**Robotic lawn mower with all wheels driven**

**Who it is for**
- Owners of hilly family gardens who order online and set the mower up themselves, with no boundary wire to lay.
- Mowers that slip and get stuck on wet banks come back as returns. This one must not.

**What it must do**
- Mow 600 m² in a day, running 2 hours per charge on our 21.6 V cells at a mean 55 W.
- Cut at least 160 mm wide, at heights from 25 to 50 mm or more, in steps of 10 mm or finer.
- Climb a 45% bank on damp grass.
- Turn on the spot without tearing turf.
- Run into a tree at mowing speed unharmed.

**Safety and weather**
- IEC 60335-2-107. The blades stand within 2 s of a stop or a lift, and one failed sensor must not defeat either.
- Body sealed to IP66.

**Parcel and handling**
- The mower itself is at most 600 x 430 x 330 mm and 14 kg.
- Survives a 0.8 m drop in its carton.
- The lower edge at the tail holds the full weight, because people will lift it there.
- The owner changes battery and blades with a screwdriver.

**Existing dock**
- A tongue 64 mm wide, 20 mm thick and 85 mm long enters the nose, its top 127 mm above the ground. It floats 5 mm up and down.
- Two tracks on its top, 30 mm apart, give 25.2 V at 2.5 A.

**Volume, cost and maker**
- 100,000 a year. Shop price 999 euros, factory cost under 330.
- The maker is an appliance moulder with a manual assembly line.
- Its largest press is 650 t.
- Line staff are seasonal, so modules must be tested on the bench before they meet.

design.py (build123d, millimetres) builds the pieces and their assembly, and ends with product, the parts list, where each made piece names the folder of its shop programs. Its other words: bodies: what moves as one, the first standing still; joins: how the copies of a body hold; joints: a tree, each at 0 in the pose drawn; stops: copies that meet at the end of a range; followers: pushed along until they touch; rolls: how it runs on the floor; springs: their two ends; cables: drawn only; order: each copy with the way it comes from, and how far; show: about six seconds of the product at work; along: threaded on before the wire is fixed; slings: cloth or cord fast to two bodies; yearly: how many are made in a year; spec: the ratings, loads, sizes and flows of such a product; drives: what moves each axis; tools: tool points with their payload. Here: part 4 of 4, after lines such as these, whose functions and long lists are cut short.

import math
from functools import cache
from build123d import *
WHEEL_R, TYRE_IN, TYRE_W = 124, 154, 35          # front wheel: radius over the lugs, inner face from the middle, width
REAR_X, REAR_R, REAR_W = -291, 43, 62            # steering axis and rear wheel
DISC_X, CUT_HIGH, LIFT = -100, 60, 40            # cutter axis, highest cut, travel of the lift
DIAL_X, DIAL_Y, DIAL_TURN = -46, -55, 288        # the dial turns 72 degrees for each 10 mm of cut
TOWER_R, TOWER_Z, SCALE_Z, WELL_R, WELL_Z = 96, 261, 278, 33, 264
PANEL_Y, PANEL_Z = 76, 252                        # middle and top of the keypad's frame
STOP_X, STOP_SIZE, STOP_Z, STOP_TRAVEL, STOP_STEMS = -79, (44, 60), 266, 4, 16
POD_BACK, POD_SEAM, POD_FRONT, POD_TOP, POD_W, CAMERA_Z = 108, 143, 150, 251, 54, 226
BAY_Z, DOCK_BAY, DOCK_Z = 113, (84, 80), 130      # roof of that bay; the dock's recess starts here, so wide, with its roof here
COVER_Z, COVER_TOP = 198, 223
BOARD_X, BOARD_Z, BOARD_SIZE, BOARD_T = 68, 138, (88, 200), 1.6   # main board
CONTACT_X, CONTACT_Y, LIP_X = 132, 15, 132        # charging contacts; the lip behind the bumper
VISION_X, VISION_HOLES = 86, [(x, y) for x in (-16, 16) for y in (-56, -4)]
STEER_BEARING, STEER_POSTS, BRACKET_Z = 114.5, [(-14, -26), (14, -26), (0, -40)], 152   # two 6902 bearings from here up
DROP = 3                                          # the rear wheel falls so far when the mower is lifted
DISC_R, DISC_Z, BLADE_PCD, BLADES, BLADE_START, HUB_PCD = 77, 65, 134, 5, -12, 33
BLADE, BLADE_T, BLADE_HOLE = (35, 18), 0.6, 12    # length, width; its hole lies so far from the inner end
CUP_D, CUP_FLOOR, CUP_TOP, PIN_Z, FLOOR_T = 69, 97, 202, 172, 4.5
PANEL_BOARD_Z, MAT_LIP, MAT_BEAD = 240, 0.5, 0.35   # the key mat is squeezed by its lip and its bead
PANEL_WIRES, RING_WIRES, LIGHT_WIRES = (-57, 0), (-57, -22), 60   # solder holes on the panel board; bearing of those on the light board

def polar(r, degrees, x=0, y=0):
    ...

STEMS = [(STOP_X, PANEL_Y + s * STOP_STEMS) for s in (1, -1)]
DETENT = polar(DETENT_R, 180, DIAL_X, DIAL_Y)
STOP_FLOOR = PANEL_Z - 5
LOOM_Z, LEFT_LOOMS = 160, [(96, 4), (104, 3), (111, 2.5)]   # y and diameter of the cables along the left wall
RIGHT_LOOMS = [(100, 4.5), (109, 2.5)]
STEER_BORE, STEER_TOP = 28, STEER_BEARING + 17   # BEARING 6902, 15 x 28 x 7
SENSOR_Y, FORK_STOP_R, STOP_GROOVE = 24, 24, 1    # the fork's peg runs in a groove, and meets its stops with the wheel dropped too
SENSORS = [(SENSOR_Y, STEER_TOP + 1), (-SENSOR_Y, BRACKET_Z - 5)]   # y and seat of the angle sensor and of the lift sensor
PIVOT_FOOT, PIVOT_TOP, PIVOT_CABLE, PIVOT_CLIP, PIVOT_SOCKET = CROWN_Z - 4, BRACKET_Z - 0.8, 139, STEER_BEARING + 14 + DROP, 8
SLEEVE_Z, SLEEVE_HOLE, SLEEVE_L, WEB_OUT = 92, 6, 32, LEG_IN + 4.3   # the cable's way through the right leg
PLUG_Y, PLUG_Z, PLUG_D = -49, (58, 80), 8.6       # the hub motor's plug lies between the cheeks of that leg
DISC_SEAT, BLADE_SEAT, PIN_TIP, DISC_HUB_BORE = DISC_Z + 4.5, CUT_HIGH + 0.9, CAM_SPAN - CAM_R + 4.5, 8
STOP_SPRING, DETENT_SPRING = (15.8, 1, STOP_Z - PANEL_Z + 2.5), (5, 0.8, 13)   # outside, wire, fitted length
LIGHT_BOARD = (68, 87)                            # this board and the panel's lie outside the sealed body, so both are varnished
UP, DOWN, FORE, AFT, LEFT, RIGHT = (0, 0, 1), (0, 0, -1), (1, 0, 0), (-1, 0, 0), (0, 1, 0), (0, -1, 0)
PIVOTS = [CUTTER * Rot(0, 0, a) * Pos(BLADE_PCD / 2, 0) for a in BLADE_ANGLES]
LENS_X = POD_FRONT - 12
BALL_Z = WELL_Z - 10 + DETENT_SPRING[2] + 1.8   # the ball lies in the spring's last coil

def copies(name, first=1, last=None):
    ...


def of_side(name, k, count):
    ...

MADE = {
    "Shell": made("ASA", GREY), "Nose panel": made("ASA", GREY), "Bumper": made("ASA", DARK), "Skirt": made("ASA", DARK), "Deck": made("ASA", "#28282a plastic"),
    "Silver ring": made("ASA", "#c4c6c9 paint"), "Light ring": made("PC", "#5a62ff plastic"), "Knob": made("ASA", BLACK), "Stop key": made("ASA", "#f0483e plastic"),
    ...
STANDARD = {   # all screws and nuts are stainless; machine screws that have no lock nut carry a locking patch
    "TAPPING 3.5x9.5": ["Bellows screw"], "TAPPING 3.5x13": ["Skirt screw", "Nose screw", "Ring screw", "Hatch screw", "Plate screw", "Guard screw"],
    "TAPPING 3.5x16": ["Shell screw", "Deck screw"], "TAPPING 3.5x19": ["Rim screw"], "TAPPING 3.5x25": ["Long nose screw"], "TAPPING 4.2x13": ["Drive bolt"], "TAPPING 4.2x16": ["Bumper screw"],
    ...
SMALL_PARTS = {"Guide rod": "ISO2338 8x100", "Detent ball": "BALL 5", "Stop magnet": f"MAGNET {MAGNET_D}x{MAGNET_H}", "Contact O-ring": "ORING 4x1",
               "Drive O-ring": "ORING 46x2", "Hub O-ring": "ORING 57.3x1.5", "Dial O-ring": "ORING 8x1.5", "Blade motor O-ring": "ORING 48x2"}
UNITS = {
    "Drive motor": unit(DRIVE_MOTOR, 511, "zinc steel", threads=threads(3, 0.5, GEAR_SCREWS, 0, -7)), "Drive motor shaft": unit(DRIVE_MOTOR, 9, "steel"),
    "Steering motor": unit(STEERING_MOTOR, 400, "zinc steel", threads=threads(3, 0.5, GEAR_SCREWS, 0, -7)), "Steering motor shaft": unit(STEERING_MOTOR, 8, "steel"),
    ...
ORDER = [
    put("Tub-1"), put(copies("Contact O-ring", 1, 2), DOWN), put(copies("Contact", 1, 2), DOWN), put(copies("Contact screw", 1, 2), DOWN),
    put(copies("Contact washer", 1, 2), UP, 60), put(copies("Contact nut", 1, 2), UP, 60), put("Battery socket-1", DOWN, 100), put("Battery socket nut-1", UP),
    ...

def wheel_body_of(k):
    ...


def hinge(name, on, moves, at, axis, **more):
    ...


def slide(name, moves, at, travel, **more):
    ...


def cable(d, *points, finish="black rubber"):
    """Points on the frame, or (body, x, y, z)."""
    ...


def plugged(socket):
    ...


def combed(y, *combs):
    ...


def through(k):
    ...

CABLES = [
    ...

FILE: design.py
    cable(3, *(("fork", REAR_X, y, z) for y, z in ((PLUG_Y, PLUG_Z[1]), (PLUG_Y + 1, SLEEVE_Z - 4), (-WEB_OUT - 1, SLEEVE_Z), (-30, SLEEVE_Z), (SLEEVE_L - WEB_OUT, SLEEVE_Z), (0, 100), (0, 131), (7, PIVOT_CABLE), (15, 141))),
          (REAR_X - 6, 34, 143), (REAR_X - 22, 54, 151), (-298, 80, 158), (-262, 100, 160), *combed(LEFT_LOOMS[1][0], -205, -75), (58, 102, 176), *plugged("rear")),
    cable(2.5, (REAR_X, SENSOR_Y + 5, STEER_TOP + 2), (REAR_X + 3, 42, 136), (-264, 84, 142), (-244, 107, 152), *combed(LEFT_LOOMS[2][0], -205, -75), (70, 110, 168), (98, 84, 170), *plugged("angle")),
    cable(2.5, (REAR_X + 4, -SENSOR_Y - 5, SENSORS[1][1] + 1), (REAR_X + 12, -42, 146), (-264, -84, 146), (-244, -105, 154), *combed(-RIGHT_LOOMS[1][0], -205, -75), (70, -108, 168), (98, -88, 168), *plugged("lift")),
    cable(4.5, *(("carrier", *p) for p in ((DISC_X - 18, 4, CUP_FLOOR + 51), (DISC_X - 18, 4, 194), (DISC_X - 34, 6, 210))), (-156, 6, 196), (-166, -14, 160), (-164, -55, 156), (-130, -92, 160),
          *combed(-RIGHT_LOOMS[0][0], -75), (30, -97, 176), *plugged("blade")),
    *(cable(2.5, (CONTACT_X, s * CONTACT_Y, DOCK_Z + 7), (CONTACT_X - 2, s * CONTACT_Y + 2, 152), (118, 14 + s * 8, 166), *plugged("charge"), finish=colour) for s, colour in ((1, "red plastic"), (-1, "black rubber"))),
    cable(3, (LENS_X - 1.6, 0, CAMERA_Z - 6), (LENS_X - 7, 0, CAMERA_Z - 12), *through(2), (122, -6, 182), (VISION_X + 21, -20, COVER_Z - 13)),
    cable(4, (VISION_X, -61, COVER_Z - 13), (VISION_X - 3, -74, 185), (62, -88, 186), (38, -76, 186), (34, -52, 180), (52, -42, 164), (72, -56, 162), (92, -62, 166), *plugged("vision")),
    cable(4, (PANEL_WIRES[0], PANEL_Y, PANEL_BOARD_Z), (-52, PANEL_Y - 10, 231), (-20, 42, 234), (-7, 28, 234), *through(1), (8, 10, 203), (12, -22, 200), (26, -38, 192), (46, -24, 184), (44, -2, 172), (62, -4, 162),
          (80, -20, 162), (96, -27, 164), *plugged("panel")),
    *(cable(1.2, *((*polar(r, LIGHT_WIRES + s * 1.5, DIAL_X, DIAL_Y), z) for r, z in ((LIGHT_BOARD[0] + 3, TOWER_Z + BOARD_T), (63, TOWER_Z + 9), (56, TOWER_Z), (56, 246))),
            (-30 - s, 14, 233), (-50 - s, 42, 232 - s), (RING_WIRES[0], PANEL_Y + RING_WIRES[1] + s * 1.8, PANEL_BOARD_Z), finish=colour) for s, colour in ((-1, "red plastic"), (1, "black rubber"))),
    cable(3, (-188, 0, COVER_TOP + 12), (-181, 0, COVER_TOP + 11), *through(0), (-168, 18, 206), (-120, 56, 212), (0, 56, 210), (30, 60, 192), (48, 84, 186), (72, 86, 182), (76, 62, 168), (92, 48, 168), *plugged("antenna")),
    cable(3, (90, 11, COVER_Z + 4), (92, 20, COVER_Z + 9), (86, 35, COVER_Z + 12), *through(3), (80, 48, 182), (62, 66, 178), (42, 56, 176), (42, 30, 174), (58, 16, 168), (82, 8, 166), (98, 2, 165), *plugged("speaker"))]

product = {
    "name": "All-wheel-drive robotic lawn mower",
    "yearly": 100000,
    "pieces": {**{name: {"folder": name.lower().replace(" ", "_"), **piece} for name, piece in MADE.items()},
               **{name: {"bought": standard, "material": "stainless steel 304", "finish": "blackened steel"} for standard, names in STANDARD.items() for name in names},
               **{name: {"bought": standard} for name, standard in SMALL_PARTS.items()}, **UNITS},
    "bodies": {
        "frame": ["Tub-1"], "left wheel": wheel_body_of(1), "right wheel": wheel_body_of(2),
        "steering shaft": ["Steering motor shaft-1", *copies("Steering bearing inner", 1, 2)],
        "fork": ["Fork-1", "Pivot-1", "Pivot clip-1", "Angle magnet-1", "Lift magnet-1", "Cable cover-1", "Rear axle-1", "Hub stator-1", "Pivot cable seal-1", "Cable sleeve-1", "Hub plug-1", "Axle cable seal-1", "Axle cable bush-1",
                 *(c for n in ("Hub bearing inner", "Cable cover screw", "Keeper screw", "Keeper nut") for c in copies(n, 1, 2))],
        "rear wheel": ["Hub shell-1", "Rear tyre-1", "Hub cover-1", "Hub O-ring-1", "Hub magnet ring-1", *copies("Hub bearing outer", 1, 2), *copies("Hub seal", 1, 2), *copies("Hub screw", 1, 6)],
        "carrier": ["Carrier-1", "Cam pin-1", "Blade motor-1", "Blade motor O-ring-1", "Guard-1", *copies("Blade motor screw", 1, 4), *copies("Guard screw", 1, 4)],
        "disc": ["Disc-1", "Disc hub-1", "Disc key-1", "Disc washer-1", "End screw-1", "Blade motor shaft-1", *copies("Disc screw", 1, 3), *copies("Blade insert", 1, BLADES), *copies("Blade screw", 1, BLADES)],
        **{f"blade {k}": [f"Blade-{k}"] for k in range(1, BLADES + 1)},
        "dial": ["Knob-1", "Dial shaft-1", "Dial O-ring-1", "Cam-1", "Cam-2", "Cam clip-1"], "detent": ["Detent ball-1"],
        "stop key": ["Stop key-1", "Stop yoke-1", *copies("Stop magnet", 1, 2), *copies("Stop screw", 1, 2)]},
    "joins": [   # of each wheel's bearing, the ring that turns against the load is pressed; the other slides in to a shoulder
        *(join for k in (1, 2) for join in (
            [f"Front tyre-{k}", f"Wheel body-{k}", "overmould"], [f"Wheel cap-{k}", f"Wheel body-{k}", "snap"], [f"Drive seal-{k}", f"Drive flange-{k}", "press"],
            *([c, f"Wheel shaft-{k}", "press"] for c in of_side("Drive bearing inner", k, 2)),
            [f"Stop magnet-{k}", "Stop yoke-1", "press"],
            [f"Battery pad-{k}", "Battery-1", "glue"])),
        ["Hub bearing outer-1", "Hub shell-1", "press"], ["Hub bearing outer-2", "Hub cover-1", "press"], ["Hub stator-1", "Rear axle-1", "press"], ["Hub magnet ring-1", "Hub shell-1", "glue"],
        ["Rear tyre-1", "Hub shell-1", "overmould"], ["Pivot-1", "Fork-1", "press"], ["Angle magnet-1", "Pivot-1", "glue"], ["Lift magnet-1", "Pivot-1", "glue"], ["Steering seal-1", "Steering plate-1", "press"],
        ["Hub seal-1", "Hub shell-1", "press"], ["Hub seal-2", "Hub cover-1", "press"], ["Cam pin-1", "Carrier-1", "press"], ["Knob-1", "Dial shaft-1", "press"],
        *([c, "Disc-1", "press"] for c in copies("Blade insert", 1, BLADES)),   # the knurled inserts are melted in
        ["Keypad window-1", "Deck-1", "glue"],
        ["Camera bezel-1", "Camera pod-1", "weld"], ["Camera glass-1", "Camera bezel-1", "glue"],
        ["Pivot cable seal-1", "Pivot-1", "press"], ["Cable sleeve-1", "Fork-1", "snap"], ["Axle cable seal-1", "Rear axle-1", "press"], ["Axle cable bush-1", "Rear axle-1", "press"]],
    "joints": [
        hinge("left wheel", "frame", "left wheel", (0, TYRE_IN + TYRE_W / 2, WHEEL_R), LEFT), hinge("right wheel", "frame", "right wheel", (0, -TYRE_IN - TYRE_W / 2, WHEEL_R), LEFT),
        hinge("steering", "frame", "steering shaft", (REAR_X, 0, STEER_BEARING + 7), UP, range=[-90, 90]),
        slide("wheel drop", "fork", (REAR_X, 0, STEER_BEARING + 7), DROP, on="steering shaft", holds_by="load", lifted=True), hinge("rear wheel", "fork", "rear wheel", (REAR_X, 0, REAR_R), LEFT),
        hinge("dial", "frame", "dial", (DIAL_X, DIAL_Y, WELL_Z), UP, range=[0, DIAL_TURN], holds_by=["Detent ball-1", "Knob-1"]),
        slide("lift", "carrier", (DISC_X, 0, PIN_Z), LIFT), slide("detent", "detent", (*DETENT, BALL_Z), 1.2), slide("stop", "stop key", (STOP_X, PANEL_Y, STOP_FLOOR), STOP_TRAVEL),
        hinge("disc", "carrier", "disc", (DISC_X, 0, DISC_SEAT), UP),
        *(hinge(f"blade {k}", "disc", f"blade {k}", (p.position.X, p.position.Y, CUT_HIGH + BLADE_T / 2), UP, slack=True) for k, p in enumerate(PIVOTS, 1))],
    "stops": [{"joint": "dial", "at": 0, "between": ["Knob-1", "Deck-1"]}, {"joint": "dial", "at": DIAL_TURN, "between": ["Knob-1", "Deck-1"]},
              {"joint": "stop", "at": 0, "between": ["Stop yoke-1", "Deck-1"]}, {"joint": "stop", "at": -STOP_TRAVEL, "between": ["Stop key-1", "Deck-1"]},
              {"joint": "wheel drop", "at": 0, "between": ["Pivot-1", "Steering bearing inner-1"]}, {"joint": "wheel drop", "at": -DROP, "between": ["Pivot clip-1", "Steering bearing inner-2"]}],
    "slings": [["Bellows-1", "frame", "carrier"]],
    "followers": [{"joint": "lift", "between": ["Cam pin-1", "Cam-1"], "toward": -1}, {"joint": "detent", "between": ["Detent ball-1", "Knob-1"], "toward": 1}],
    "springs": [*({"copy": f"Stop spring-{k}", "from": ["frame", [x, y, STOP_FLOOR]], "to": ["stop key", [x, y, STOP_FLOOR + STOP_SPRING[2]]]} for k, (x, y) in enumerate(STEMS, 1)),
                {"copy": "Detent spring-1", "from": ["frame", [*DETENT, WELL_Z - 10]], "to": ["detent", [*DETENT, BALL_Z - 1.8]]}],
    # Speeds at the pack's 21.6 V: 0.4 m/s. The three wheels pull 62 N rated and 159 N at peak; a 45% bank asks 50 N and the grass about 12.
    # Straight up that bank the rear wheel bears 66 N and the front pair 44: at a grip of 0.6 the hub gives 1.5 N m, three quarters of its peak, for the length of the bank.
    "drives": [{"joint": "left wheel", "by": ["Drive motor-1", "Drive motor shaft-1"], "rated": 2.5, "peak": 7, "speed": 184},
               {"joint": "right wheel", "by": ["Drive motor-2", "Drive motor shaft-2"], "rated": 2.5, "peak": 7, "speed": 184},
               {"joint": "steering", "by": ["Steering motor-1", "Steering motor shaft-1"], "rated": 2.5, "peak": 5, "speed": 81},
               {"joint": "rear wheel", "by": ["Hub stator-1", "Hub magnet ring-1"], "rated": 0.93, "peak": 2, "speed": 530},
               {"joint": "disc", "by": ["Blade motor-1", "Blade motor shaft-1"], "rated": 0.19, "peak": 0.4, "speed": 15000}],
    "tools": [{"on": "Disc-1", "at": [DISC_X, 0, CUT_HIGH], "payload_kg": 0}],
    "rolls": {"along": list(FORE), "wheels": [["left wheel", "Front tyre-1"], ["right wheel", "Front tyre-2"], ["rear wheel", "Rear tyre-1"]]},
    "cables": CABLES,
    "order": ORDER,
    "show": [{"move": {"dial": DIAL_TURN * 0.75}, "seconds": 1.2}, {"light": True, "seconds": 0.3}, {"move": {"roll": 400, "disc": 1800}, "seconds": 2, "steady": True},
             {"move": {"steering": 80, "disc": 2520}, "seconds": 0.9}, {"move": {"steering": 0, "disc": 3240}, "seconds": 0.9}, {"move": {"stop": -STOP_TRAVEL}, "seconds": 0.3},
             {"move": {"stop": 0, "dial": 0}, "seconds": 0.8}],
    "spec": {"size": [545, 385, 291], "grams": 12300, "volts": 21.6, "watts": 55, "ip": 66, "run_hours": 2}}
